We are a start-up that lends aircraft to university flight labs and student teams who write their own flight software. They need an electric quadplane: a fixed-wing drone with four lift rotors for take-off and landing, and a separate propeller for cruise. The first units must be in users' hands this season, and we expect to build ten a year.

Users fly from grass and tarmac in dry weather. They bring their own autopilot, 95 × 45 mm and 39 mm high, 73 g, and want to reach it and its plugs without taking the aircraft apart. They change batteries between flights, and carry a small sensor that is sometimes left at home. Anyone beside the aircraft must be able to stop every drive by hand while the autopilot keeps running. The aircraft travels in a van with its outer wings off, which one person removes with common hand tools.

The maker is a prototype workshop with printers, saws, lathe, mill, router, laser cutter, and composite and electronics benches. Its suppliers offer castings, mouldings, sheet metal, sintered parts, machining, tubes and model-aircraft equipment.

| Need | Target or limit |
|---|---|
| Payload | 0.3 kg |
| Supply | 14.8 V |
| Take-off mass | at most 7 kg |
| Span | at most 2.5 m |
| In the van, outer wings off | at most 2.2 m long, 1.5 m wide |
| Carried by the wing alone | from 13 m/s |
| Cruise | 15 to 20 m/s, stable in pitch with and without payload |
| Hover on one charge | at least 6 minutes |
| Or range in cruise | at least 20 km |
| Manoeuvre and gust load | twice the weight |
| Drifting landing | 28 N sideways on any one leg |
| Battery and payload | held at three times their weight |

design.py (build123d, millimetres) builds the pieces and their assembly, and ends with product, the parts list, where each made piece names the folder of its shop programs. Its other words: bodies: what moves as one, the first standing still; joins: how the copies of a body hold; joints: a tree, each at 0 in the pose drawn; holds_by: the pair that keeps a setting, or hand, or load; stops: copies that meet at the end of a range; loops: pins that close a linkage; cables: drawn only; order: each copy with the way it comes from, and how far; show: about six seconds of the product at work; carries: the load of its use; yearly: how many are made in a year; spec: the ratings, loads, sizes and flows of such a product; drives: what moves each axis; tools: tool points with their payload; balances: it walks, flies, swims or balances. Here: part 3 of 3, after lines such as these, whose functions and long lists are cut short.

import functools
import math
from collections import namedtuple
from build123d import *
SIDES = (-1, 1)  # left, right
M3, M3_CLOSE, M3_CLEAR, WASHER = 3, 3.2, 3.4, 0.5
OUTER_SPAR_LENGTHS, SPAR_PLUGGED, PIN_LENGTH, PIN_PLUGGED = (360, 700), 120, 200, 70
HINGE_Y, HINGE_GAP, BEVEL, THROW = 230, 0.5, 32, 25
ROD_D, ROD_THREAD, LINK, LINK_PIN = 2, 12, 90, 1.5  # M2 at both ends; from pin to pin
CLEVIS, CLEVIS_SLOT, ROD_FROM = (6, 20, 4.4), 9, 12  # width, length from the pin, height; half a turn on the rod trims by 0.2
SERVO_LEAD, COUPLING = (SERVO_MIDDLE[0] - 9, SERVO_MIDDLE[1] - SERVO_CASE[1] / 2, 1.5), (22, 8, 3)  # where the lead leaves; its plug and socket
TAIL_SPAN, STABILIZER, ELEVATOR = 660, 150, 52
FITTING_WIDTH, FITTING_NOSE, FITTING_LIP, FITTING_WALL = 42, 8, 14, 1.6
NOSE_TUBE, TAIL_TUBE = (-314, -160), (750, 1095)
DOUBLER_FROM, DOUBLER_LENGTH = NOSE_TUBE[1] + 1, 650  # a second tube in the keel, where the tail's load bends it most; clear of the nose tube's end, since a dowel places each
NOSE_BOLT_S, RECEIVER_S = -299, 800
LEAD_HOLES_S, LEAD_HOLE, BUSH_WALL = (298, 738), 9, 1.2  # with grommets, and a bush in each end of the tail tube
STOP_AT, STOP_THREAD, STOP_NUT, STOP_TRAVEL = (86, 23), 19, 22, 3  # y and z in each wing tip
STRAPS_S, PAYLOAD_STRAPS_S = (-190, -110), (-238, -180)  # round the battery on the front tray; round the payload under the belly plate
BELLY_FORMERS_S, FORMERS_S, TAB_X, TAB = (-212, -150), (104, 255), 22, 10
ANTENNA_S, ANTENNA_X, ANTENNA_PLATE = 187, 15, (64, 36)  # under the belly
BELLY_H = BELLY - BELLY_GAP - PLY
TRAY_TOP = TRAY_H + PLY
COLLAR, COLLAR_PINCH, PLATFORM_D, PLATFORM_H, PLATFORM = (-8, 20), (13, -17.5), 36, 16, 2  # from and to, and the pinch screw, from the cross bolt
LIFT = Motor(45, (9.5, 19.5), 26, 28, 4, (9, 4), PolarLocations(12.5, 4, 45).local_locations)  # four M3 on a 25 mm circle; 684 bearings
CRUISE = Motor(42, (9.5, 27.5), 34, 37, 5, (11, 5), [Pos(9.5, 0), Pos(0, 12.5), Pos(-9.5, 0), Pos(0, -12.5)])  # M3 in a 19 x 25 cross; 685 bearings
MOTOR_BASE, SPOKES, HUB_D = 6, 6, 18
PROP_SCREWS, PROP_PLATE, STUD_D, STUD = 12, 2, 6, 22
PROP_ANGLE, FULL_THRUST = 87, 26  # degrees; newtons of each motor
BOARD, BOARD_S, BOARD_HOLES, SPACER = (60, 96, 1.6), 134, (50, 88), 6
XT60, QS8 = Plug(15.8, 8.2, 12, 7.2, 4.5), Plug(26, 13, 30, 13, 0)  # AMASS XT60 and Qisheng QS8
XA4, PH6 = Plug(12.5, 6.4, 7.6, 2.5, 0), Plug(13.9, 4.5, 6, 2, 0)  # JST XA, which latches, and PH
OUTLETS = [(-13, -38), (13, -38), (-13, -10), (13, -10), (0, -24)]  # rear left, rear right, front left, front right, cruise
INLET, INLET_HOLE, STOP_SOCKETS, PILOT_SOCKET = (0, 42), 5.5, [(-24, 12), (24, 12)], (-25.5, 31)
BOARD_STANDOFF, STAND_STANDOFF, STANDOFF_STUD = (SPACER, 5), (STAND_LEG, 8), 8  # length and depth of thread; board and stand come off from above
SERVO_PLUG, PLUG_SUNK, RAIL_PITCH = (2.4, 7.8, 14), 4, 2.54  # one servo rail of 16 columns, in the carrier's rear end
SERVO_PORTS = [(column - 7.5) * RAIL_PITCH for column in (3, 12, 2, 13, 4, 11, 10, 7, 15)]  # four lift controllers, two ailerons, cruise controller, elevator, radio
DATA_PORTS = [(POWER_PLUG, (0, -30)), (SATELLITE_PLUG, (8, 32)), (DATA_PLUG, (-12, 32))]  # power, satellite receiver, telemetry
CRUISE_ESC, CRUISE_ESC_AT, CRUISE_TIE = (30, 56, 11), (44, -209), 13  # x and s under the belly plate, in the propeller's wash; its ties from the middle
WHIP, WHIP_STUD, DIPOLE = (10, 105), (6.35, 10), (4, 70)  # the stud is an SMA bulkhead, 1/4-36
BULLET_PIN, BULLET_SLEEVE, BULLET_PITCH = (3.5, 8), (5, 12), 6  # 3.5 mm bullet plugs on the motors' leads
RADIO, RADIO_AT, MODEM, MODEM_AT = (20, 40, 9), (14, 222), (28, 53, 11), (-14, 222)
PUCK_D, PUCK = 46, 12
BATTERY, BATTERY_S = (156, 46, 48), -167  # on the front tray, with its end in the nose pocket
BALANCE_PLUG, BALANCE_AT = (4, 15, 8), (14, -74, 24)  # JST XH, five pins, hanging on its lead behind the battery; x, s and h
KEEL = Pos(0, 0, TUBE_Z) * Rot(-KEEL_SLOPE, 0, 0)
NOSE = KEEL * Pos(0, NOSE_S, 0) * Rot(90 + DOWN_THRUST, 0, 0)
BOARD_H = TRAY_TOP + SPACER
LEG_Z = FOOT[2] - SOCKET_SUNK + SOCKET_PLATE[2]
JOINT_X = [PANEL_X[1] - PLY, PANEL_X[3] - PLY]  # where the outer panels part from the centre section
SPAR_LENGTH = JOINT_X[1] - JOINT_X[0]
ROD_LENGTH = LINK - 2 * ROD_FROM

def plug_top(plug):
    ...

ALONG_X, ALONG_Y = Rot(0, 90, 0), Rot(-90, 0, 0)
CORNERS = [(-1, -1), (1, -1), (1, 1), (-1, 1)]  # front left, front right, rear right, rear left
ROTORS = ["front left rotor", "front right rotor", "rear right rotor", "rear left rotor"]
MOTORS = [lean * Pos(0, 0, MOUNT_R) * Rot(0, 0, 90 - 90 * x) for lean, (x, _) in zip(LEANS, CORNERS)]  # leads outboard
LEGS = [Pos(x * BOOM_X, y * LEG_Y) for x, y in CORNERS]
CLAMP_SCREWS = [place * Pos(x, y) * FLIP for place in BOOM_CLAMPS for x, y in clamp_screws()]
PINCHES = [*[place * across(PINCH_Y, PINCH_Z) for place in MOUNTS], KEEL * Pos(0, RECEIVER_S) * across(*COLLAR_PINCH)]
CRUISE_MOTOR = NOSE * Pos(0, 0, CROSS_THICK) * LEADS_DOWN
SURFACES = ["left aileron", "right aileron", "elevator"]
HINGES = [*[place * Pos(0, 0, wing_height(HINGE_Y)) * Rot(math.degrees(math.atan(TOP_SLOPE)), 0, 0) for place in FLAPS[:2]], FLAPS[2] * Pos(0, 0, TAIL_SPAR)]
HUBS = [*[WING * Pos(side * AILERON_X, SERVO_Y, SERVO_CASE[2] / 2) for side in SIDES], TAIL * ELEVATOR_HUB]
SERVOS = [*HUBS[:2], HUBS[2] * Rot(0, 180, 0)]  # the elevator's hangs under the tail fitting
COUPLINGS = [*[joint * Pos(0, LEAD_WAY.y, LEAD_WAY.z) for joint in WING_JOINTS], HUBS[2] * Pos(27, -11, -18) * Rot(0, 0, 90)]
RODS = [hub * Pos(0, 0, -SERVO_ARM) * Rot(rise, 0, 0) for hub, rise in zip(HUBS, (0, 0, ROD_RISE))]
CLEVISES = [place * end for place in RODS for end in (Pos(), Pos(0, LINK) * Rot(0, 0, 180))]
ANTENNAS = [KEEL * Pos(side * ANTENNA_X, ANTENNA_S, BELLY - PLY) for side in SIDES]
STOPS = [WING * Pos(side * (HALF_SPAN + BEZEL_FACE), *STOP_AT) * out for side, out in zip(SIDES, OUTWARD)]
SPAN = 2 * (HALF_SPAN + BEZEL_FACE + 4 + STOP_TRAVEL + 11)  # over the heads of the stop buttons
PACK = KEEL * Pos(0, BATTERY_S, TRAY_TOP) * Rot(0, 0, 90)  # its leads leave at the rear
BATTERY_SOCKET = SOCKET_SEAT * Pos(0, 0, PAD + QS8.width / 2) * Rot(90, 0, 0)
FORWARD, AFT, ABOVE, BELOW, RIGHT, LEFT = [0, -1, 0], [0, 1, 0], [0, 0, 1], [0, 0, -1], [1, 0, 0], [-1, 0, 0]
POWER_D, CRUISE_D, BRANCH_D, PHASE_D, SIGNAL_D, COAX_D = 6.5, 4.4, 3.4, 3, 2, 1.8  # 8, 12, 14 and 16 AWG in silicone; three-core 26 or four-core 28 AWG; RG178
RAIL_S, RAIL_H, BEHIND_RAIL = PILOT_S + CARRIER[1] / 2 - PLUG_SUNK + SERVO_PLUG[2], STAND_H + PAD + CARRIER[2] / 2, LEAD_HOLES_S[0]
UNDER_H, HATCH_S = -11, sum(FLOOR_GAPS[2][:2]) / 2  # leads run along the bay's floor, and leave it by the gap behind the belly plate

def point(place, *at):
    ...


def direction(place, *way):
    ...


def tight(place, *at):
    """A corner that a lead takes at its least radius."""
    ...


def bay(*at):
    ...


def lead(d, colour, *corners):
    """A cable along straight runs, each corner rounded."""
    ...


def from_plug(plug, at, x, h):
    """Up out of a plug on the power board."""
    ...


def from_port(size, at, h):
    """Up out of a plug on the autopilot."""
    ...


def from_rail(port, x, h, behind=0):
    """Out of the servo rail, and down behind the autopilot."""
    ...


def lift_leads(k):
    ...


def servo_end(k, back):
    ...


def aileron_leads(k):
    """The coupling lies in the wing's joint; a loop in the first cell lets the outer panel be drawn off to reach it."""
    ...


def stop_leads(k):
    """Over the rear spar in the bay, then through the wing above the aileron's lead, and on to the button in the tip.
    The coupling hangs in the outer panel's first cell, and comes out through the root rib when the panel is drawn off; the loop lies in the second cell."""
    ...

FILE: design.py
def cruise_leads():
    """Under the front tray and out through the belly; the phase wires lie in the open air."""
    (x, s), h = CRUISE_ESC_AT, BELLY_H - CRUISE_ESC[2] / 2
    rear, front = s + CRUISE_ESC[1] / 2, s - CRUISE_ESC[1] / 2 - BULLET_SLEEVE[1]
    leads = [lead(CRUISE_D, colour, *from_plug(XT60, OUTLETS[4], pole * XT60.pitch / 2, 63), bay(pole * XT60.pitch / 2, 40, 63), bay(lane, 0, 63), bay(lane, 0, -6), bay(lane, HATCH_S, -6), bay(lane, HATCH_S, h),
                  bay(x - 3 + 4 * pole, rear + 18, h), bay(x - 3 + 4 * pole, rear, h)) for pole, colour, lane in zip(SIDES, ("black", "red"), (18, 22.6))]
    lane = TAB_X - 2
    leads.append(lead(SIGNAL_D, "black", *from_rail(6, lane, -3, 3), bay(lane, FORMERS_S[0] - 10, -3), bay(lane, 64, UNDER_H), bay(lane, HATCH_S + 8, UNDER_H), bay(lane + 5, HATCH_S + 8, h), bay(x + 9, rear + 22, h), bay(x + 9, rear, h)))
    for phase in (-1, 0, 1):
        lane, grommet = x + BULLET_PITCH * phase, (CRUISE.d / 2 + 5, (BRANCH_D + 0.1) * phase)
        leads.append(lead(BRANCH_D, "black", bay(lane, front, h), bay(lane, front - 16 - 2 * phase, h), tight(CRUISE_MOTOR, *grommet, -20 + phase), tight(CRUISE_MOTOR, *grommet, 0)))
    return leads


def battery_leads():
    """The battery's own run from the front tray over the left wall; the socket's are soldered into the board."""
    end, (x, s), leads = BATTERY[0] / 2, INLET, []
    for pole, colour in zip(SIDES, ("black", "dark red")):
        pin, h = pole * QS8.pitch / 2, 101 + 9 * pole
        leads.append(lead(POWER_D, colour, bay(x + pin, BOARD_S + s, BOARD_H + BOARD[2]), bay(x + pin, BOARD_S + s, h), tight(BATTERY_SOCKET, pin, 0, -26), tight(BATTERY_SOCKET, pin, 0, 0)))
        leads.append(lead(POWER_D, colour, tight(BATTERY_SOCKET, pin, 0, plug_top(QS8)), tight(BATTERY_SOCKET, pin, 0, plug_top(QS8) + 80), bay(4 * pole - 12, 4 * pole - 16, 87),
                          tight(PACK, end + 27, 12 - 4 * pole, 36), tight(PACK, end, 12 - 4 * pole, 36)))
    x, s, h = BALANCE_AT
    return [*leads, lead(3, "black", tight(PACK, end, -x, 32), bay(x, s, TRAY_TOP + 32), bay(x, s, h + BALANCE_PLUG[2]))]


def signal_leads():
    (power, satellite, telemetry), behind, inside, half, turn = DATA_PORTS, RAIL_S + 7, -4.5, COUPLING[0] / 2, TAIL_TUBE[1] + 34
    leads = [lead(SIGNAL_D, "black", *from_rail(7, -1.6, -1), bay(-1.6, 400, inside), bay(0, turn, inside), tight(COUPLINGS[2], half + 18, 0, 0), tight(COUPLINGS[2], half, 0, 0)),  # elevator
             lead(SIGNAL_D, "black", tight(COUPLINGS[2], -half, 0, 0), tight(COUPLINGS[2], -half - 13, 0, 0), servo_end(2, 13), servo_end(2, 0)),
             lead(SIGNAL_D, "black", *from_port(*satellite, 84), bay(1.6, LEAD_HOLES_S[0], 84), bay(1.6, LEAD_HOLES_S[0], -1), bay(1.6, LEAD_HOLES_S[1], -1),
                  bay(0, LEAD_HOLES_S[1], PLATFORM_H + 3), bay(0, RECEIVER_S - PUCK_D / 2, PLATFORM_H + 3)),  # satellite receiver and compass
             lead(SIGNAL_D, "black", *from_port(*power, 83), bay(-22, 188, 80), *from_plug(PH6, PILOT_SOCKET, 0, 70)[::-1])]  # 5 V, current and voltage
    starts = [[*from_port(*telemetry, 84), bay(-24, behind, 84)], [bay(SERVO_PORTS[8], RAIL_S, RAIL_H), bay(SERVO_PORTS[8], behind, RAIL_H)]]
    for side, start, radio, (x, s), antenna in zip(SIDES, starts, (MODEM, RADIO), (MODEM_AT, RADIO_AT), ANTENNAS):
        h = TRAY_TOP + radio[2] / 2
        leads.append(lead(SIGNAL_D, "black", *start, bay(x, behind, h), bay(x, s + radio[1] / 2, h)))
        leads.append(lead(COAX_D, "black", bay(side * ANTENNA_X, s - radio[1] / 2, h), bay(side * ANTENNA_X, ANTENNA_S, h), tight(antenna, 0, 0, WHIP_STUD[1])))
    return leads


# ================================================================ the product
def copies(name, *numbers):
    return [f"{name}-{k}" for k in numbers]


def run(name, count, k=0):
    """The k-th set of count copies."""
    return copies(name, *range(k * count + 1, (k + 1) * count + 1))


def put(what, way=None, travel=0):
    return {"put": what if isinstance(what, list) else [what], **({"from": way, "travel": travel} if way else {})}


def made(name, material, finish, **more):
    return {name: {"folder": name.lower().replace(" ", "_"), "material": material, "finish": finish, **more}}


def bought(name, sold_as, material, finish, grams, **more):
    return {name: {"bought": sold_as, "material": material, "finish": finish, "grams": grams, **more}}


def thread(male, d, pitch, place, start, end):
    return {"male": male, "d": d, "pitch": pitch, "from": point(place, 0, 0, start), "to": point(place, 0, 0, end)}


def motor_pieces(name, sold_as, motor, grams, bell_threads):
    return (bought(f"{name} base", sold_as, "aluminium", "black anodised", grams[0], threads=[thread(False, M3, 0.5, hole, 0, MOTOR_BASE) for hole in motor.holes])
            | bought(f"{name} stator", sold_as, "steel", "steel", grams[1]) | bought(f"{name} winding", sold_as, "copper", "copper", grams[2])
            | bought(f"{name} bearing", sold_as, "steel", "steel", grams[3]) | bought(f"{name} bell", sold_as, "steel", "blackened steel", grams[4], threads=bell_threads))


def motor_parts(name, k):
    return [f"{name} {part}-{k + 1}" for part in ("base", "stator", "winding", "bell")] + run(f"{name} bearing", 2, k)


PANELS = ["Left outer", "Left inner", "Right inner", "Right outer"]
OUTER_TUBES = [["Left outer spar-1", "Incidence pin-1"], ["Right outer spar-1", "Incidence pin-2"]]
HALVES = ["Left fuselage half-1", "Right fuselage half-1"]
SPARS = ["Main spar-1", "Rear spar-1"]
STOP_BUTTONS = ["left stop button", "right stop button"]
FLAP_COPIES, TAPES, FIXED = ["Aileron-1", "Aileron-2", "Elevator-1"], ["Aileron tape-1", "Aileron tape-2", "Elevator tape-1"], ["Left outer panel-1", "Right outer panel-1", "Stabilizer-1"]
HORN_COPIES = [*run("Horn", 2), "Elevator horn-1"]
LIFT_PROPS = ["Lift propeller CCW-1", "Lift propeller CW-1", "Lift propeller CCW-2", "Lift propeller CW-2"]
TEES = ["Left leg tee-1", "Right leg tee-1", "Right leg tee-2", "Left leg tee-2"]
FEET = [*run("Front foot", 2), *run("Rear foot", 2)]
CONTROLLERS = [*run("Lift controller", 4), "Cruise controller-1"]
SOCKETS = [*run("Drive socket", 5), *run("Four-pin socket", 2), "Six-pin socket-1"]
PLUGS = [name.replace("socket", "plug") for name in SOCKETS]
RAIL_PLUGS, TOP_PLUGS = run("Servo plug", len(SERVO_PORTS)), ["Power plug-1", "Satellite plug-1", "Data plug-1"]
K_UP, K_DOWN, K_AFT, K_FORWARD = (direction(KEEL, *way) for way in (ABOVE, BELOW, AFT, FORWARD))
THRUST, BEHIND = direction(NOSE, *ABOVE), direction(NOSE, *BELOW)
WHITE, BLACK, GREEN, GREY = "#f1f1ec plastic", "#1e1e20 plastic", "#2f9a6e plastic", "#c4c6c8 plastic"
CARBON, ALUMINIUM = ("carbon fibre", "#2b2a29 plastic"), "aluminium 6061-T6"
LAY_UP = "roll-wrapped, standard fibre, 100 GPa lengthwise"
LIFT_MOTOR, CRUISE_MOTOR_NAME = "brushless outrunner motor 4010, 580 rpm/V, 14.8 V 32 A, 0.37 N m continuous", "brushless outrunner motor 3518, 750 rpm/V, 14.8 V 48 A"
SERVO, AUTOPILOT, STOP_BUTTON = "metal-gear servo 17 g, 5 V, 0.35 N m", "autopilot Cube Orange on its standard carrier, 5 V", "emergency stop button 19 mm, latching, two closed contacts, gold-plated"
BATTERY_CONNECTOR = "connector pair QS8-S, anti-spark, 150 A, 300 A peak"

pieces = {}
for name in [f"{panel} {part}" for panel in PANELS for part in ("panel", "skin")] + ["Aileron", "Stabilizer", "Elevator", "Left fuselage half", "Right fuselage half", "Bay liner"]:
    pieces |= made(name, "foam", WHITE)
for name, finish in (("Horn", WHITE), ("Elevator horn", WHITE), ("Servo frame", WHITE), ("Servo cover", WHITE), ("Foot socket", GREEN), ("Stop bezel", BLACK)):
    pieces |= made(name, "PETG", finish)
for name, finish in (("Boom saddle", BLACK), ("Keel saddle", BLACK), ("Boom cap", BLACK), ("Nose mount", BLACK), ("Receiver mount", BLACK), ("Lift mount", GREY), ("Tail fitting", GREY)):
    pieces |= made(name, "PA12", finish)  # tough in all directions, and bears the heat of the motors
for name in ("Joint rib", "Root rib", "Former", "Belly former", "Front tray", "Rear tray", "Belly plate", "Antenna plate", "Autopilot stand"):
    pieces |= made(name, "plywood", "white paint")
# Machine screws without a nylon-insert nut go in with medium threadlocker
for name, sold_as in {"Cross bolt": "ISO4762 M3x30", "Cap screw": "ISO4762 M3x12", "Pinch screw": "ISO4762 M3x16", "Lift motor screw": "ISO4762 M3x10", "Propeller screw": "ISO4762 M3x12",
                      "Plate screw": "ISO4762 M3x16", "Cruise motor screw": "ISO4762 M3x8", "Board screw": "ISO4762 M3x6", "Stand screw": "ISO4762 M3x8", "Wing screw": "ISO4762 M3x12",
                      "Cross nut": "ISO10511 M3", "Pinch nut": "ISO10511 M3", "Plate nut": "ISO10511 M3", "Standoff nut": "ISO10511 M3", "Propeller nut": "ISO7040 M6", "Wing nut": "ISO10511 M3", "Rod nut": "ISO4032 M2",
                      "Cap washer": "ISO7089 M3", "Pinch washer": "ISO7089 M3", "Propeller washer": "ISO7089 M6", "Wing washer": "ISO7089 M3", "Lift motor washer": "ISO7089 M3",
                      "Short dowel": "ISO2338 2x22", "Long dowel": "ISO2338 2x28", "Boom dowel": "ISO2338 3x28",
                      "Insert": "INSERT M3x6", "Servo screw": "TAPPING 2.2x6.5", "Cover screw": "TAPPING 2.2x6.5"}.items():
    pieces[name] = {"bought": sold_as}
for name, (length, depth), grams in (("Board standoff", BOARD_STANDOFF, 0.5), ("Stand standoff", STAND_STANDOFF, 2.1)):
    pieces |= bought(name, f"hexagon standoff M3 x {length}, male and female", "aluminium", "aluminium", grams,
                     threads=[thread(True, M3, 0.5, Pos(), 0, -STANDOFF_STUD), thread(False, M3, 0.5, Pos(), length, length - depth)])
for piece in (
    made("Left leg tee", "PETG", GREEN, folder="leg_tee"), made("Right leg tee", "PETG", BLACK, folder="leg_tee"),
    made("Front foot", "foam", "#2c2c2d plastic", folder="foot"), made("Rear foot", "foam", "#2c2c2d plastic"),
    made("Pushrod", "stainless steel 304", "stainless steel", threads=[thread(True, ROD_D, 0.4, Pos(), *ends) for ends in ((0, ROD_THREAD), (ROD_LENGTH, ROD_LENGTH - ROD_THREAD))]),
    made("Nose tube", ALUMINIUM, "aluminium"), made("Torque tube", ALUMINIUM, "aluminium"),
    made("Cross plate", ALUMINIUM, "black anodised"), made("Propeller plate", ALUMINIUM, "black anodised"), made("Power board", "FR4", "green plastic"),
    # Carbon tubes come cut to length and drilled, the keel also slit and the tail tube painted, from the tube's maker
    bought("Main spar", f"carbon fibre tube 20 x 18 x {SPAR_LENGTH}", *CARBON, 106), bought("Rear spar", f"carbon fibre tube 16 x 14 x {SPAR_LENGTH}", *CARBON, 84),
    bought("Left outer spar", "carbon fibre telescoping tube 18 x 16 x 360", *CARBON, 28), bought("Right outer spar", "carbon fibre telescoping tube 18 x 16 x 700", *CARBON, 54),
    bought("Incidence pin", "carbon fibre telescoping tube 14 x 12 x 200", *CARBON, 12), bought("Keel", f"carbon fibre tube 22 x 20 x 1100, {LAY_UP}", *CARBON, 105),
    bought("Keel doubler", f"carbon fibre tube 20 x 18 x {DOUBLER_LENGTH}, {LAY_UP}", *CARBON, 59), bought("Tail tube", f"carbon fibre tube 20 x 19 x 345, {LAY_UP}", CARBON[0], "silver paint", 17),
    bought("Boom", "carbon fibre tube 16 x 14 x 940", *CARBON, 67), bought("Leg", "carbon fibre tube 18 x 16 x 234", *CARBON, 19), bought("Tail spar", "carbon fibre square tube 5 x 5 x 660", CARBON[0], "white paint", 9),
    bought("Clevis", "nylon clevis M2 for a 1.5 mm pin", "PA6", WHITE, 0.5, threads=[thread(False, ROD_D, 0.4, ALONG_Y, CLEVIS[1], CLEVIS_SLOT + 1)]),
    bought("Clevis pin", "headed clevis pin 1.5 x 7.5, grooved for an E-clip", "stainless steel", "stainless steel", 0.13), bought("Clevis clip", "E-clip DIN 6799 for a 1.2 mm groove", "spring steel", "blackened steel", 0.01, flexible=True),
    bought("Lift motor sleeve", "knurled compression limiter for M3, 5 x 5", "aluminium", "aluminium", 0.15),
    bought("Aileron tape", "hinge tape 24 mm", "PET", WHITE, 1.5, flexible=True), bought("Elevator tape", "hinge tape 24 mm wide", "PET", WHITE, 3, flexible=True),
    bought("Tail film", "iron-on polyester covering film, opaque white, 36 g/m2", "PET", WHITE, 3.2, flexible=True),
    motor_pieces("Lift motor", LIFT_MOTOR, LIFT, (15, 35, 23, 1, 36), [thread(False, M3, 0.5, Pos(side * PROP_SCREWS / 2, 0), LIFT.seat, LIFT.seat - 5.5) for side in SIDES]),
    motor_pieces("Cruise motor", CRUISE_MOTOR_NAME, CRUISE, (18, 52, 28, 2, 54), [thread(True, STUD_D, 1, Pos(), CRUISE.seat + 8, CRUISE.seat + STUD)]),
    bought("Lift propeller CCW", "carbon propeller 15 x 5.5, anticlockwise", "carbon fibre", "#3a3a3f plastic", 21), bought("Lift propeller CW", "carbon propeller 15 x 5.5, clockwise", "carbon fibre", "#3a3a3f plastic", 21),
    bought("Cruise propeller", "propeller 13 x 6.5, filled nylon", "PA6-GF30", "#262320 plastic", 27),
    bought("Lift controller", "brushless speed controller 40 A, 14.8 V", "plastic", BLACK, 26), bought("Cruise controller", "brushless speed controller 60 A, 14.8 V, with a 5 V 5 A regulator", "plastic", BLACK, 45),
    bought("Servo case", SERVO, "plastic", BLACK, 16), bought("Servo arm", SERVO, "plastic", WHITE, 1),
    bought("Controller tie", "cable tie 3.6 x 140", "PA6", BLACK, 0.5, flexible=True), bought("Cruise tie", "cable tie 3.6 x 140", "PA6", BLACK, 0.5, flexible=True), bought("Boom tie", "cable tie 3.6 x 100", "PA6", BLACK, 0.4, flexible=True),
    bought("Grommet", "rubber grommet for a 9 mm hole", "rubber", "black rubber", 0.3), bought("Tube bush", "nylon cable bush for a 19 mm bore", "PA6", BLACK, 0.5),
    bought("Strap", "hook-and-loop strap 16 x 300", "PA6", GREY, 3, flexible=True), bought("Battery strap", "hook-and-loop strap 16 x 300", "PA6", GREY, 3, flexible=True),
    bought("Phase plug", "connector, 3.5 mm bullet plug, 60 A, sleeved", "brass", BLACK, 0.7),
    bought("Servo coupling", "connector, servo plug in its socket, 3 pins", "PA6", BLACK, 0.9),
    bought("Stop coupling", "connector, latching plug in its socket, cable to cable, 4 pins", "PA6", WHITE, 1),
    bought("Drive socket", "connector XT60 socket, 60 A", "PA6", "yellow plastic", 3.5), bought("Drive plug", "connector XT60 plug, 60 A", "PA6", "yellow plastic", 3.5),
    bought("Battery socket", BATTERY_CONNECTOR, "PA6", BLACK, 14), bought("Battery plug", BATTERY_CONNECTOR, "PA6", BLACK, 16),
    bought("Four-pin socket", "connector JST XA header, 4 pins", "PA6", WHITE, 0.5), bought("Four-pin plug", "connector JST XA latching plug, 4 pins", "PA6", WHITE, 0.5),
    bought("Six-pin socket", "connector JST PH header, 6 pins", "PA6", WHITE, 0.4), bought("Six-pin plug", "connector JST PH plug, 6 pins", "PA6", WHITE, 0.4),
    bought("Servo plug", "connector, servo plug, 3 pins", "PA6", BLACK, 0.4), bought("Power plug", "connector Molex CLIK-Mate 2.0 plug, 6 pins", "PA6", WHITE, 0.4),
    bought("Satellite plug", "connector JST GH plug, 8 pins", "PA6", WHITE, 0.3), bought("Data plug", "connector JST GH plug, 6 pins", "PA6", WHITE, 0.3),
    bought("Autopilot carrier", AUTOPILOT, "plastic", BLACK, 40), bought("Autopilot cube", AUTOPILOT, "aluminium", "#ea5a2c paint", 33),
    bought("Damping pad", "self-adhesive damping foam pad 40 x 80 x 2", "foam", BLACK, 1),
    bought("Socket pad", "self-adhesive hook-and-loop pad 20 x 26", "PA6", WHITE, 0.5),
    bought("Radio receiver", "radio control receiver 2.4 GHz, 5 V", "plastic", BLACK, 8), bought("Telemetry radio", "telemetry radio module 433 MHz, 5 V", "plastic", BLACK, 20),
    bought("Telemetry antenna", "whip antenna 433 MHz on an SMA bulkhead", "rubber", "black rubber", 12, threads=[thread(True, WHIP_STUD[0], 0.706, Pos(), 0, WHIP_STUD[1])]),
    bought("Antenna nut", "SMA bulkhead nut 1/4-36", "brass", "brass", 0.5, threads=[thread(False, WHIP_STUD[0], 0.706, Pos(), 0, 2)]), bought("Receiver antenna", "sleeve dipole antenna 2.4 GHz", "plastic", BLACK, 2),
    bought("Satellite receiver", "GNSS receiver module with compass, 5 V", "plastic", BLACK, 25),
    bought("Stop button body", STOP_BUTTON, "plastic", BLACK, 16, threads=[thread(True, STOP_THREAD, 1, Pos(), 0, -20)]), bought("Stop button head", STOP_BUTTON, "plastic", "#a5283c plastic", 7),
    bought("Stop nut", "panel nut M19 x 1", "brass", "nickel", 3, threads=[thread(False, STOP_THREAD, 1, Pos(), 0, 3)]),
    bought("Battery", "lithium polymer battery 4S, 14.8 V, 10 Ah, 25 C, with balance lead", "plastic", "#45454e plastic", 760), bought("Balance plug", "connector JST XH plug, 5 pins", "PA6", WHITE, 0.5),
):
    pieces |= piece

joins = [
    *[[f"{panel} panel-1", f"{panel} skin-1", "glue"] for panel in PANELS],
    *[join for k, (inner, outer) in enumerate((PANELS[1::-1], PANELS[2:])) for join in (
        *[[f"{inner} panel-1", other, "glue"] for other in (*SPARS, HALVES[k], f"Joint rib-{k + 1}")], *[[f"Joint rib-{k + 1}", spar, "glue"] for spar in SPARS], [f"{inner} skin-1", f"Boom saddle-{k + 1}", "glue"],
        *[[f"{outer} panel-1", other, "glue"] for other in (*OUTER_TUBES[k], f"Root rib-{k + 1}")], *[[f"Root rib-{k + 1}", tube, "glue"] for tube in OUTER_TUBES[k]], [f"{outer} skin-1", f"Servo frame-{k + 1}", "glue"],
        *[[name, f"Boom-{k + 1}", "glue"] for name in run("Boom dowel", 2, k)], [f"Boom tie-{k + 5}", f"Boom-{k + 1}", "tie"])],
    *[[saddle_copy, spar, "glue"] for saddle_copy in ("Boom saddle-1", "Boom saddle-2", "Keel saddle-1") for spar in SPARS],
    *[[name, f"Boom saddle-{k // 8 + 1}", "press"] for k, name in enumerate(run("Insert", len(CLAMP_SCREWS)))],  # knurled, and melted in
    *[[f"Boom cap-{k + 1}", f"Boom-{k // 2 + 1}", "clamp"] for k in range(4)], ["Receiver mount-1", "Keel-1", "clamp"], ["Keel-1", "Tail tube-1", "clamp"],
    *[["Keel-1", other, "glue"] for other in ("Keel doubler-1", "Keel saddle-1", "Long dowel-1", "Nose tube-1", "Short dowel-9")], ["Nose mount-1", "Nose tube-1", "glue"],
    *[["Tail fitting-1", other, "glue"] for other in ("Tail tube-1", "Long dowel-2", "Stabilizer-1", *run("Tail spar", 2))],
    [*HALVES, "glue"], *[[half, other, "glue"] for k, half in enumerate(HALVES, 1) for other in ("Keel-1", "Front tray-1", "Rear tray-1", "Antenna plate-1", f"Bay liner-{k}")],
    *[[name, other, "glue"] for name in run("Former", 2) for other in ("Keel-1", "Rear tray-1")],
    *[[name, other, "glue"] for name in run("Belly former", 2) for other in ("Keel-1", "Front tray-1", "Belly plate-1")],
    *[[name, "Tail tube-1", "press"] for name in run("Tube bush", 2)],  # held by small barbs
    *[["Stabilizer-1", spar, "glue"] for spar in run("Tail spar", 2)], *[["Torque tube-1", other, "glue"] for other in ("Elevator-1", "Elevator horn-1")],
    *[[film, other, "glue"] for film in run("Tail film", 2) for other in ("Stabilizer-1", *run("Tail spar", 2), "Elevator tape-1")],
    *[[tape, other, "glue"] for tape, pair in zip(TAPES, zip(FIXED, FLAP_COPIES)) for other in pair], *[[*pair, "glue"] for pair in zip(HORN_COPIES, FLAP_COPIES)],
    *[[*pair, "press"] for pair in zip(run("Clevis pin", len(CLEVISES)), run("Clevis", len(CLEVISES)))],
    *[[*pair, "snap"] for pair in zip(run("Clevis clip", len(CLEVISES)), run("Clevis pin", len(CLEVISES)))],
    *[join for k, (side, _) in enumerate(CORNERS, 1) for boom, saddle_copy in [(f"Boom-{1 + (side > 0)}", f"Boom saddle-{1 + (side > 0)}")] for join in (
        [TEES[k - 1], boom, "glue"], [f"Leg-{k}", TEES[k - 1], "glue"], [f"Leg-{k}", f"Foot socket-{k}", "glue"], [FEET[k - 1], f"Foot socket-{k}", "glue"], [f"Lift mount-{k}", boom, "clamp"],
        *[[name, boom, "glue"] for name in copies("Short dowel", k, k + 4)], *[[name, f"Lift mount-{k}", "press"] for name in run("Lift motor sleeve", 4, k - 1)],
        [f"Boom tie-{k}", boom, "tie"], [f"Controller tie-{k}", f"Lift controller-{k}", "tie"], [f"Controller tie-{k}", saddle_copy, "tie"])],
    *[[name, other, "tie"] for name in run("Cruise tie", 2) for other in ("Cruise controller-1", "Belly plate-1")],
    *[[name, other, "tie"] for name in run("Battery strap", 2) for other in ("Front tray-1", "Battery-1")], *[[name, "Belly plate-1", "tie"] for name in run("Strap", 2)],
    *[[name, "Power board-1", "solder"] for name in SOCKETS], *[[*pair, "glue"] for pair in zip(run("Stop bezel", 2), FIXED[:2])], ["Receiver antenna-1", "Antenna plate-1", "glue"],
    # Plugs hold by their sprung contacts or latches, and are pulled by hand
    *[[plug, socket_copy, "press"] for plug, socket_copy in zip(PLUGS, SOCKETS)], ["Battery plug-1", "Battery socket-1", "press"], *[[name, "Autopilot carrier-1", "press"] for name in RAIL_PLUGS + TOP_PLUGS],
    *[[name, controller, "press"] for k, controller in enumerate(CONTROLLERS) for name in run("Phase plug", 3, k)],
    # Double-sided tape, which peels off for a change
    ["Damping pad-1", "Autopilot stand-1", "glue"], ["Damping pad-1", "Autopilot carrier-1", "glue"],
    ["Radio receiver-1", "Rear tray-1", "glue"], ["Telemetry radio-1", "Rear tray-1", "glue"], ["Satellite receiver-1", "Receiver mount-1", "glue"],
    # The pad is a hook half stuck to the deck and a loop half stuck to the socket, which lifts off by hand
    *[["Socket pad-1", other, "glue"] for other in (HALVES[0], "Battery socket-1")],
]


def servo_steps(k, way):
    return [put([f"Servo case-{k + 1}", f"Servo arm-{k + 1}"], way, 40), put(run("Servo screw", 2, k), direction(SERVOS[k], *RIGHT), 8)]


def link_parts(k):
    return [f"Pushrod-{k + 1}", *run("Rod nut", 2, k), *run("Clevis", 2, k), *run("Clevis pin", 2, k), *run("Clevis clip", 2, k)]


def flap_steps(k):
    """The link is screwed to length with the servo at neutral, and pinned last; a clip keeps each pin in."""
    tube = [put("Torque tube-1", BELOW, 10)] * (k == 2)
    ends = [put(f"{name}-{2 * k + end}", direction(RODS[k], *way), ROD_THREAD) for end, way in ((1, FORWARD), (2, AFT)) for name in ("Rod nut", "Clevis")]
    return [{"group": SURFACES[k], "steps": [put(FLAP_COPIES[k]), *tube, put(HORN_COPIES[k], BELOW, 10)]}, put(f"@{SURFACES[k]}", AFT, 90), put(TAPES[k], ABOVE, 30),
            {"group": f"link {k + 1}", "steps": [put(f"Pushrod-{k + 1}"), *ends]},
            put(f"@link {k + 1}", BELOW, 20), put(run("Clevis pin", 2, k), LEFT, 10), put(run("Clevis clip", 2, k), direction(RODS[k], *BELOW), 10)]


def inner_steps(side):
    """The saddle is bonded on the bare spars, in the open; then the panel comes down over them."""
    name, out, corners = PANELS[1 + side], [SIDES[side], 0, 0], [c + 1 for c, (x, _) in enumerate(CORNERS) if x == SIDES[side]]
    return [{"group": f"saddle {side + 1}", "steps": [put(f"Boom saddle-{side + 1}"), put(run("Insert", 8, side), BELOW, 10), put(copies("Lift controller", *corners), BELOW, 15),
                                                      {"put": copies("Controller tie", *corners), "in_place": "tied"}, put(f"{name} skin-1", ABOVE, 40)]},
            put(f"@saddle {side + 1}", out, abs(JOINT_X[side])), put(f"{name} panel-1", ABOVE, 70), put(f"Joint rib-{side + 1}", out, 10)]


def stop_steps(k):
    """The lead is drawn out through the tip, soldered to the button, and pushed back with it."""
    out, inward = [SIDES[k], 0, 0], [-SIDES[k], 0, 0]
    return [{"group": f"stop {k + 1}", "steps": [put(f"Stop bezel-{k + 1}"), put([f"Stop button body-{k + 1}", f"Stop button head-{k + 1}"], out, 40), put(f"Stop nut-{k + 1}", inward, 40)]},
            put(f"@stop {k + 1}", out, 45)]


def outer_steps(side):
    """Rib and panel are bonded to the two tubes while their waxed ends are plugged into the spars, which gives them the spars' spacing. One screw keeps the panel on."""
    name, out, inward = PANELS[3 * side], [SIDES[side], 0, 0], [-SIDES[side], 0, 0]
    return [put(OUTER_TUBES[side], out, SPAR_PLUGGED + 10), put(f"Servo coupling-{side + 1}", out, 20), put(f"Root rib-{side + 1}", out, OUTER_SPAR_LENGTHS[side]), put(f"Stop coupling-{side + 1}", out, 20), put(f"{name} panel-1", ABOVE, 70),
            {"group": f"{name} skin", "steps": [put(f"{name} skin-1"), put(f"Servo frame-{side + 1}", ABOVE, 10)]}, {"put": [f"@{name} skin"], "path": [[10 * SIDES[side], 0, 0], [0, 0, -10]]}, *stop_steps(side),
            {"group": f"servo {side + 1}", "steps": [put(f"Servo cover-{side + 1}"), *servo_steps(side, ABOVE)]}, put(f"@servo {side + 1}", BELOW, 40), put(run("Cover screw", 4, side), BELOW, 10), *flap_steps(side),
            put(f"Wing washer-{2 * side + 1}", out, 10), put(f"Wing screw-{side + 1}", out, 15), put(f"Wing washer-{2 * side + 2}", inward, 8), put(f"Wing nut-{side + 1}", inward, 8)]


def pinch_steps(k):
    head, tip = (direction(PINCHES[k], *way) for way in (ABOVE, BELOW))
    return [put(f"Pinch washer-{2 * k + 1}", head, 10), put(f"Pinch screw-{k + 1}", head, 20), put(f"Pinch washer-{2 * k + 2}", tip, 10), put(f"Pinch nut-{k + 1}", tip, 10)]


def boom_steps(side):
    steps, plugs = [put(f"Boom-{side + 1}"), put(run("Boom dowel", 2, side), RIGHT, 30), {"put": [f"Boom tie-{side + 5}"], "in_place": "tied"}], []
    for k, (x, y) in enumerate(CORNERS):
        if x == SIDES[side]:
            up, down = (direction(MOTORS[k], *way) for way in (ABOVE, BELOW))
            steps += [put(TEES[k], [0, y, 0], 160), put(f"Short dowel-{k + 5}", RIGHT, 30), put(f"Leg-{k + 1}", BELOW, 40), put(f"Foot socket-{k + 1}", BELOW, 20), put(FEET[k], BELOW, 10),
                      {"group": f"mount {k + 1}", "steps": [put(f"Lift mount-{k + 1}"), put(run("Lift motor sleeve", 4, k), up, 10)]}, put(f"@mount {k + 1}", [0, y, 0], 45),
                      put(f"Short dowel-{k + 1}", direction(MOTORS[k], *RIGHT), 30), *pinch_steps(k),
                      put(motor_parts("Lift motor", k), up, 20), put(run("Lift motor washer", 4, k), down, 35), put(run("Lift motor screw", 4, k), down, 35), {"put": [f"Boom tie-{k + 1}"], "in_place": "tied"}]
            plugs.append(put(run("Phase plug", 3, k), [0, y, 0], 12))
    return [{"group": f"boom {side + 1}", "steps": steps}, put(f"@boom {side + 1}", BELOW, 80),
            put(run("Boom cap", 2, side), BELOW, 20), put(run("Cap washer", 8, side), BELOW, 10), put(run("Cap screw", 8, side), BELOW, 20), *plugs]


def half_steps(k):
    return [{"group": f"fuselage half {k + 1}", "steps": [put(HALVES[k]), put(f"Bay liner-{k + 1}", [-SIDES[k], 0, 0], 45)]}, put(f"@fuselage half {k + 1}", [SIDES[k], 0, 0], abs(JOINT_X[k]) + 10)]


def bolt_steps(k):
    return [put(f"Cross bolt-{k}", RIGHT, 35), put(f"Cross nut-{k}", LEFT, 10)]


order = [
    put("Keel-1"), put("Keel doubler-1", K_FORWARD, 780), put("Keel saddle-1", K_FORWARD, 370), put("Long dowel-1", RIGHT, 35), put(run("Belly former", 2), K_FORWARD, 150), put(run("Former", 2), K_AFT, 730), put(run("Grommet", 2), K_UP, 10),
    put("Nose tube-1", K_FORWARD, 130), put("Short dowel-9", RIGHT, 30), put("Front tray-1", K_UP, 10),
    {"group": "rear tray", "steps": [put("Rear tray-1"), put(run("Board standoff", 4) + run("Stand standoff", 4), K_UP, 15), put(run("Standoff nut", 8), K_DOWN, 10)]}, put("@rear tray", K_UP, 40),
    put(SPARS, LEFT, JOINT_X[1] + 30), *half_steps(0), *half_steps(1), *inner_steps(0), *inner_steps(1),
    {"group": "belly plate", "steps": [put("Belly plate-1"), {"put": run("Strap", 2), "in_place": "threaded"}, put("Cruise controller-1", K_DOWN, 15), {"put": run("Cruise tie", 2), "in_place": "tied"}]}, put("@belly plate", K_DOWN, 15),
    {"group": "antennas", "steps": [put("Antenna plate-1"), put(["Telemetry antenna-1", "Receiver antenna-1"], K_DOWN, 15), put("Antenna nut-1", K_UP, 10)]}, put("@antennas", K_DOWN, 15),
    *outer_steps(0), *outer_steps(1), *boom_steps(0), *boom_steps(1),
    {"group": "tail", "steps": [put("Stabilizer-1"), put("Tail spar-1", FORWARD, 10), put("Tail spar-2", AFT, 10), put(run("Tail film", 2), FORWARD, STABILIZER + 10), {"put": ["Tail fitting-1"], "path": [[0, -FITTING_LIP - 2, 0], [0, 0, -20]]},
                                put("Tail tube-1", K_FORWARD, 70), put("Long dowel-2", RIGHT, 35), put("Tube bush-1", K_FORWARD, 10), put("Tube bush-2", K_AFT, 10), *servo_steps(2, BELOW), *flap_steps(2)]},
    put("Receiver mount-1", K_AFT, 45), put("@tail", K_AFT, 80), *bolt_steps(2), *pinch_steps(4), put("Satellite receiver-1", K_UP, 10), put("Servo coupling-3", BELOW, 20),
    put("Nose mount-1", K_FORWARD, 35), *bolt_steps(1),

    {"group": "cruise motor", "steps": [put(motor_parts("Cruise motor", 0)), put("Cross plate-1", BEHIND, 10), put(run("Cruise motor screw", 4), BEHIND, 12)]},
    put("@cruise motor", THRUST, 15), put(run("Plate screw", 4), THRUST, 60), put(run("Plate nut", 4), BEHIND, 8), put(run("Phase plug", 3, 4), K_FORWARD, 12),
    # The other electrics go in, and come out, through the open bay
    put(["Radio receiver-1", "Telemetry radio-1"], K_UP, 80),
    {"group": "board", "steps": [put("Power board-1"), put(SOCKETS, K_UP, 10)]}, put("@board", K_UP, 80), put(run("Board screw", 4), K_UP, 70), put("Socket pad-1", K_UP, 10), put(["Battery socket-1", "Battery plug-1"], K_UP, 20),
    put("Autopilot stand-1", K_UP, 50), put(run("Stand screw", 4), K_UP, 50), put("Damping pad-1", K_UP, 50), put(["Autopilot carrier-1", "Autopilot cube-1"], K_UP, 50), put(PLUGS + TOP_PLUGS, K_UP, 70),
    *[{"put": RAIL_PLUGS[k::3], "path": [direction(KEEL, 0, PLUG_SUNK + 3, 0), direction(KEEL, 0, 0, 40)]} for k in range(3)],
    *[step for k, place in enumerate(MOTORS) for up in [direction(place, *ABOVE)] for step in (put(LIFT_PROPS[k], up, 15), put(f"Propeller plate-{k + 1}", up, 10), put(run("Propeller screw", 2, k), up, 15))],
    put("Cruise propeller-1", THRUST, 30), put("Propeller washer-1", THRUST, 15), put("Propeller nut-1", THRUST, 15),
    # The battery is lowered into the bay and pushed forward into the nose pocket
    {"put": ["Battery-1"], "path": [direction(KEEL, 0, 22, 0), direction(KEEL, 0, 0, 80)]}, {"put": run("Battery strap", 2), "in_place": "threaded"}, put("Balance plug-1", K_UP, 40),
]


def hinge(name, place, axis, on="airframe", **more):
    return {"name": name, "type": "hinge", "on": on, "moves": name, "at": point(place, 0, 0, 0), "axis": axis, **more}


def spin(turns):
    """Diagonal rotors turn the same way."""
    return {name: 360 * turns * (-1) ** k for k, name in enumerate(ROTORS)}


product = {
    "name": "VTOL quadplane",
    "yearly": 10,
    "pieces": pieces,
    "bodies": {
        "airframe": ["Keel-1"],
        **{name: [f"Lift motor bell-{k + 1}", LIFT_PROPS[k], f"Propeller plate-{k + 1}", *run("Propeller screw", 2, k)] for k, name in enumerate(ROTORS)},
        "cruise propeller": ["Cruise motor bell-1", "Cruise propeller-1", "Propeller washer-1", "Propeller nut-1"],
        **{name: [FLAP_COPIES[k], HORN_COPIES[k], *["Torque tube-1"] * (name == "elevator")] for k, name in enumerate(SURFACES)},
        **{f"{name} servo": [f"Servo arm-{k + 1}"] for k, name in enumerate(SURFACES)},
        **{f"{name} rod": link_parts(k) for k, name in enumerate(SURFACES)},
        **{name: [f"Stop button head-{k + 1}"] for k, name in enumerate(STOP_BUTTONS)},
    },
    "joins": joins,
    "joints": [
        *[hinge(name, place, direction(place, *ABOVE)) for name, place in zip(ROTORS, MOTORS)],
        hinge("cruise propeller", CRUISE_MOTOR, THRUST),
        *[hinge(name, place, RIGHT, range=[-THROW, THROW], flexes=tape) for name, place, tape in zip(SURFACES, HINGES, TAPES)],
        *[hinge(f"{name} servo", place, RIGHT) for name, place in zip(SURFACES, HUBS)],
        *[hinge(f"{name} rod", place, RIGHT, on=f"{name} servo") for name, place in zip(SURFACES, RODS)],
        *[{"name": name, "type": "slide", "on": "airframe", "moves": name, "at": point(STOPS[k], 0, 0, 0), "axis": [-SIDES[k], 0, 0], "range": [0, STOP_TRAVEL],
           "holds_by": [f"Stop button body-{k + 1}", f"Stop button head-{k + 1}"]} for k, name in enumerate(STOP_BUTTONS)],
    ],
    "stops": [{"joint": name, "at": STOP_TRAVEL, "between": [f"Stop button head-{k + 1}", f"Stop button body-{k + 1}"]} for k, name in enumerate(STOP_BUTTONS)],
    "loops": [{"between": [f"{name} rod", name], "at": point(place, 0, LINK, 0), "axis": RIGHT} for name, place in zip(SURFACES, RODS)],
    "drives": [
        *[{"joint": name, "by": [f"Lift motor stator-{k + 1}", f"Lift motor bell-{k + 1}"], "rated": 0.37, "peak": 0.52, "speed": 7000 * 6} for k, name in enumerate(ROTORS)],
        {"joint": "cruise propeller", "by": ["Cruise motor stator-1", "Cruise motor bell-1"], "rated": 0.4, "peak": 0.6, "speed": 9500 * 6},
        # The servo's 0.35 N m and 400 degrees a second, through arm and horn
        *[{"joint": name, "by": [f"Servo case-{k + 1}", f"Servo arm-{k + 1}"], "rated": peak / 2, "peak": peak, "speed": speed} for k, (name, peak, speed) in enumerate(zip(SURFACES, (0.6, 0.6, 0.45), (200, 200, 300)))],
    ],
    # Rails
    #   14.8 V; 45 A in hover, 95 A in transition, 176 A with all five motors at their peak: battery, 8 AWG, QS8 on the deck, then on the power board two 100 A fuses side by side, the shunts and the drives' switch, to five XT60 outlets
    #   5 V, 2 A: converter U1, fed ahead of the drives' switch; six-pin lead to the autopilot, which feeds the satellite receiver and both radios
    #   5 V, 5 A: the cruise controller's regulator, through its signal lead to the autopilot's servo rail; the three servos take 2.7 A stalled
    # Loads and inputs
    #   Four lift motors, 32 A: a 40 A controller each under the boom saddles; two 14 AWG supply wires, a signal lead and three 16 AWG phase wires on bullet plugs
    #   Cruise motor, 48 A: the 60 A controller under the belly plate; 12 AWG supply wires, 14 AWG phase wires
    #   Aileron servos: a lead each through the wing, coupled at the joint. Elevator servo, satellite receiver and compass: leads inside the keel, pulled in before their plugs are crimped on
    #   Radios: a coaxial lead each to its antenna under the belly
    #   Stop buttons: one in each wing tip, in series; each has two closed contacts side by side, on a pair of wires each, through latched plugs at the wing's joint and on the board
    #   They keep the drives' switch on through a filter that bridges a third of a second; pressing either cuts the drives, and the autopilot runs on
    #   There are no brakes, encoders or fans
    #   The battery has no cut-off of its own, which would drop the aircraft: the fuses guard against a short, and the autopilot reads volts and amperes and lands at 14 V
    "cables": [*battery_leads(), *[cable for k in range(4) for cable in lift_leads(k)], *cruise_leads(), *aileron_leads(0), *aileron_leads(1), *stop_leads(0), *stop_leads(1), *signal_leads()],
    "order": order,
    # The battery is strapped on the front tray, pushed home in the nose pocket, which balances the aircraft over the middle of the rotors with the payload, and just behind it without
    "balances": True,
    "tools": [{"on": "Belly plate-1", "at": point(KEEL, 0, sum(PAYLOAD_STRAPS_S) / 2, BELLY_H), "payload_kg": 0.3}],
    # There is no fin: the lift rotors keep turning in cruise, and hold the heading by their torque and their lean, together 0.06 N m for each newton of thrust
    "show": [
        {"move": spin(3), "seconds": 1.5, "steady": True},
        {"move": {**spin(7), "cruise propeller": 1080, "elevator": THROW}, "seconds": 1.5, "steady": True},
        {"move": {**spin(8), "cruise propeller": 2160, "elevator": -THROW, "left aileron": THROW, "right aileron": -THROW}, "seconds": 1, "steady": True},
        {"move": {**spin(9), "cruise propeller": 3240, "elevator": 0, "left aileron": -THROW, "right aileron": THROW}, "seconds": 1, "steady": True},
        {"move": {**spin(12), "cruise propeller": 3600, "left aileron": 0, "right aileron": 0}, "seconds": 1, "steady": True},
    ],
    "carries": [{"on": ["Front tray-1"], "newtons": 23}, {"on": ["Belly plate-1"], "newtons": 9}],  # battery and payload at three times their weight
    "spec": {
        "grams": 5100,
        "size": [SPAN, None, None],
        "volts": 14.8,
        "loads": [{"on": "Lift motor base-2", "newtons": FULL_THRUST, "way": direction(MOTORS[1], *ABOVE), "at": point(MOTORS[1], 0, 0, 0)},  # the four are alike
                  {"on": "Cruise motor base-1", "newtons": FULL_THRUST, "way": THRUST, "at": point(CRUISE_MOTOR, 0, 0, 0)},
                  {"on": "Foot socket-2", "newtons": 28, "way": RIGHT, "at": point(LEGS[1], 0, 0, LEG_Z)}],
    },
}
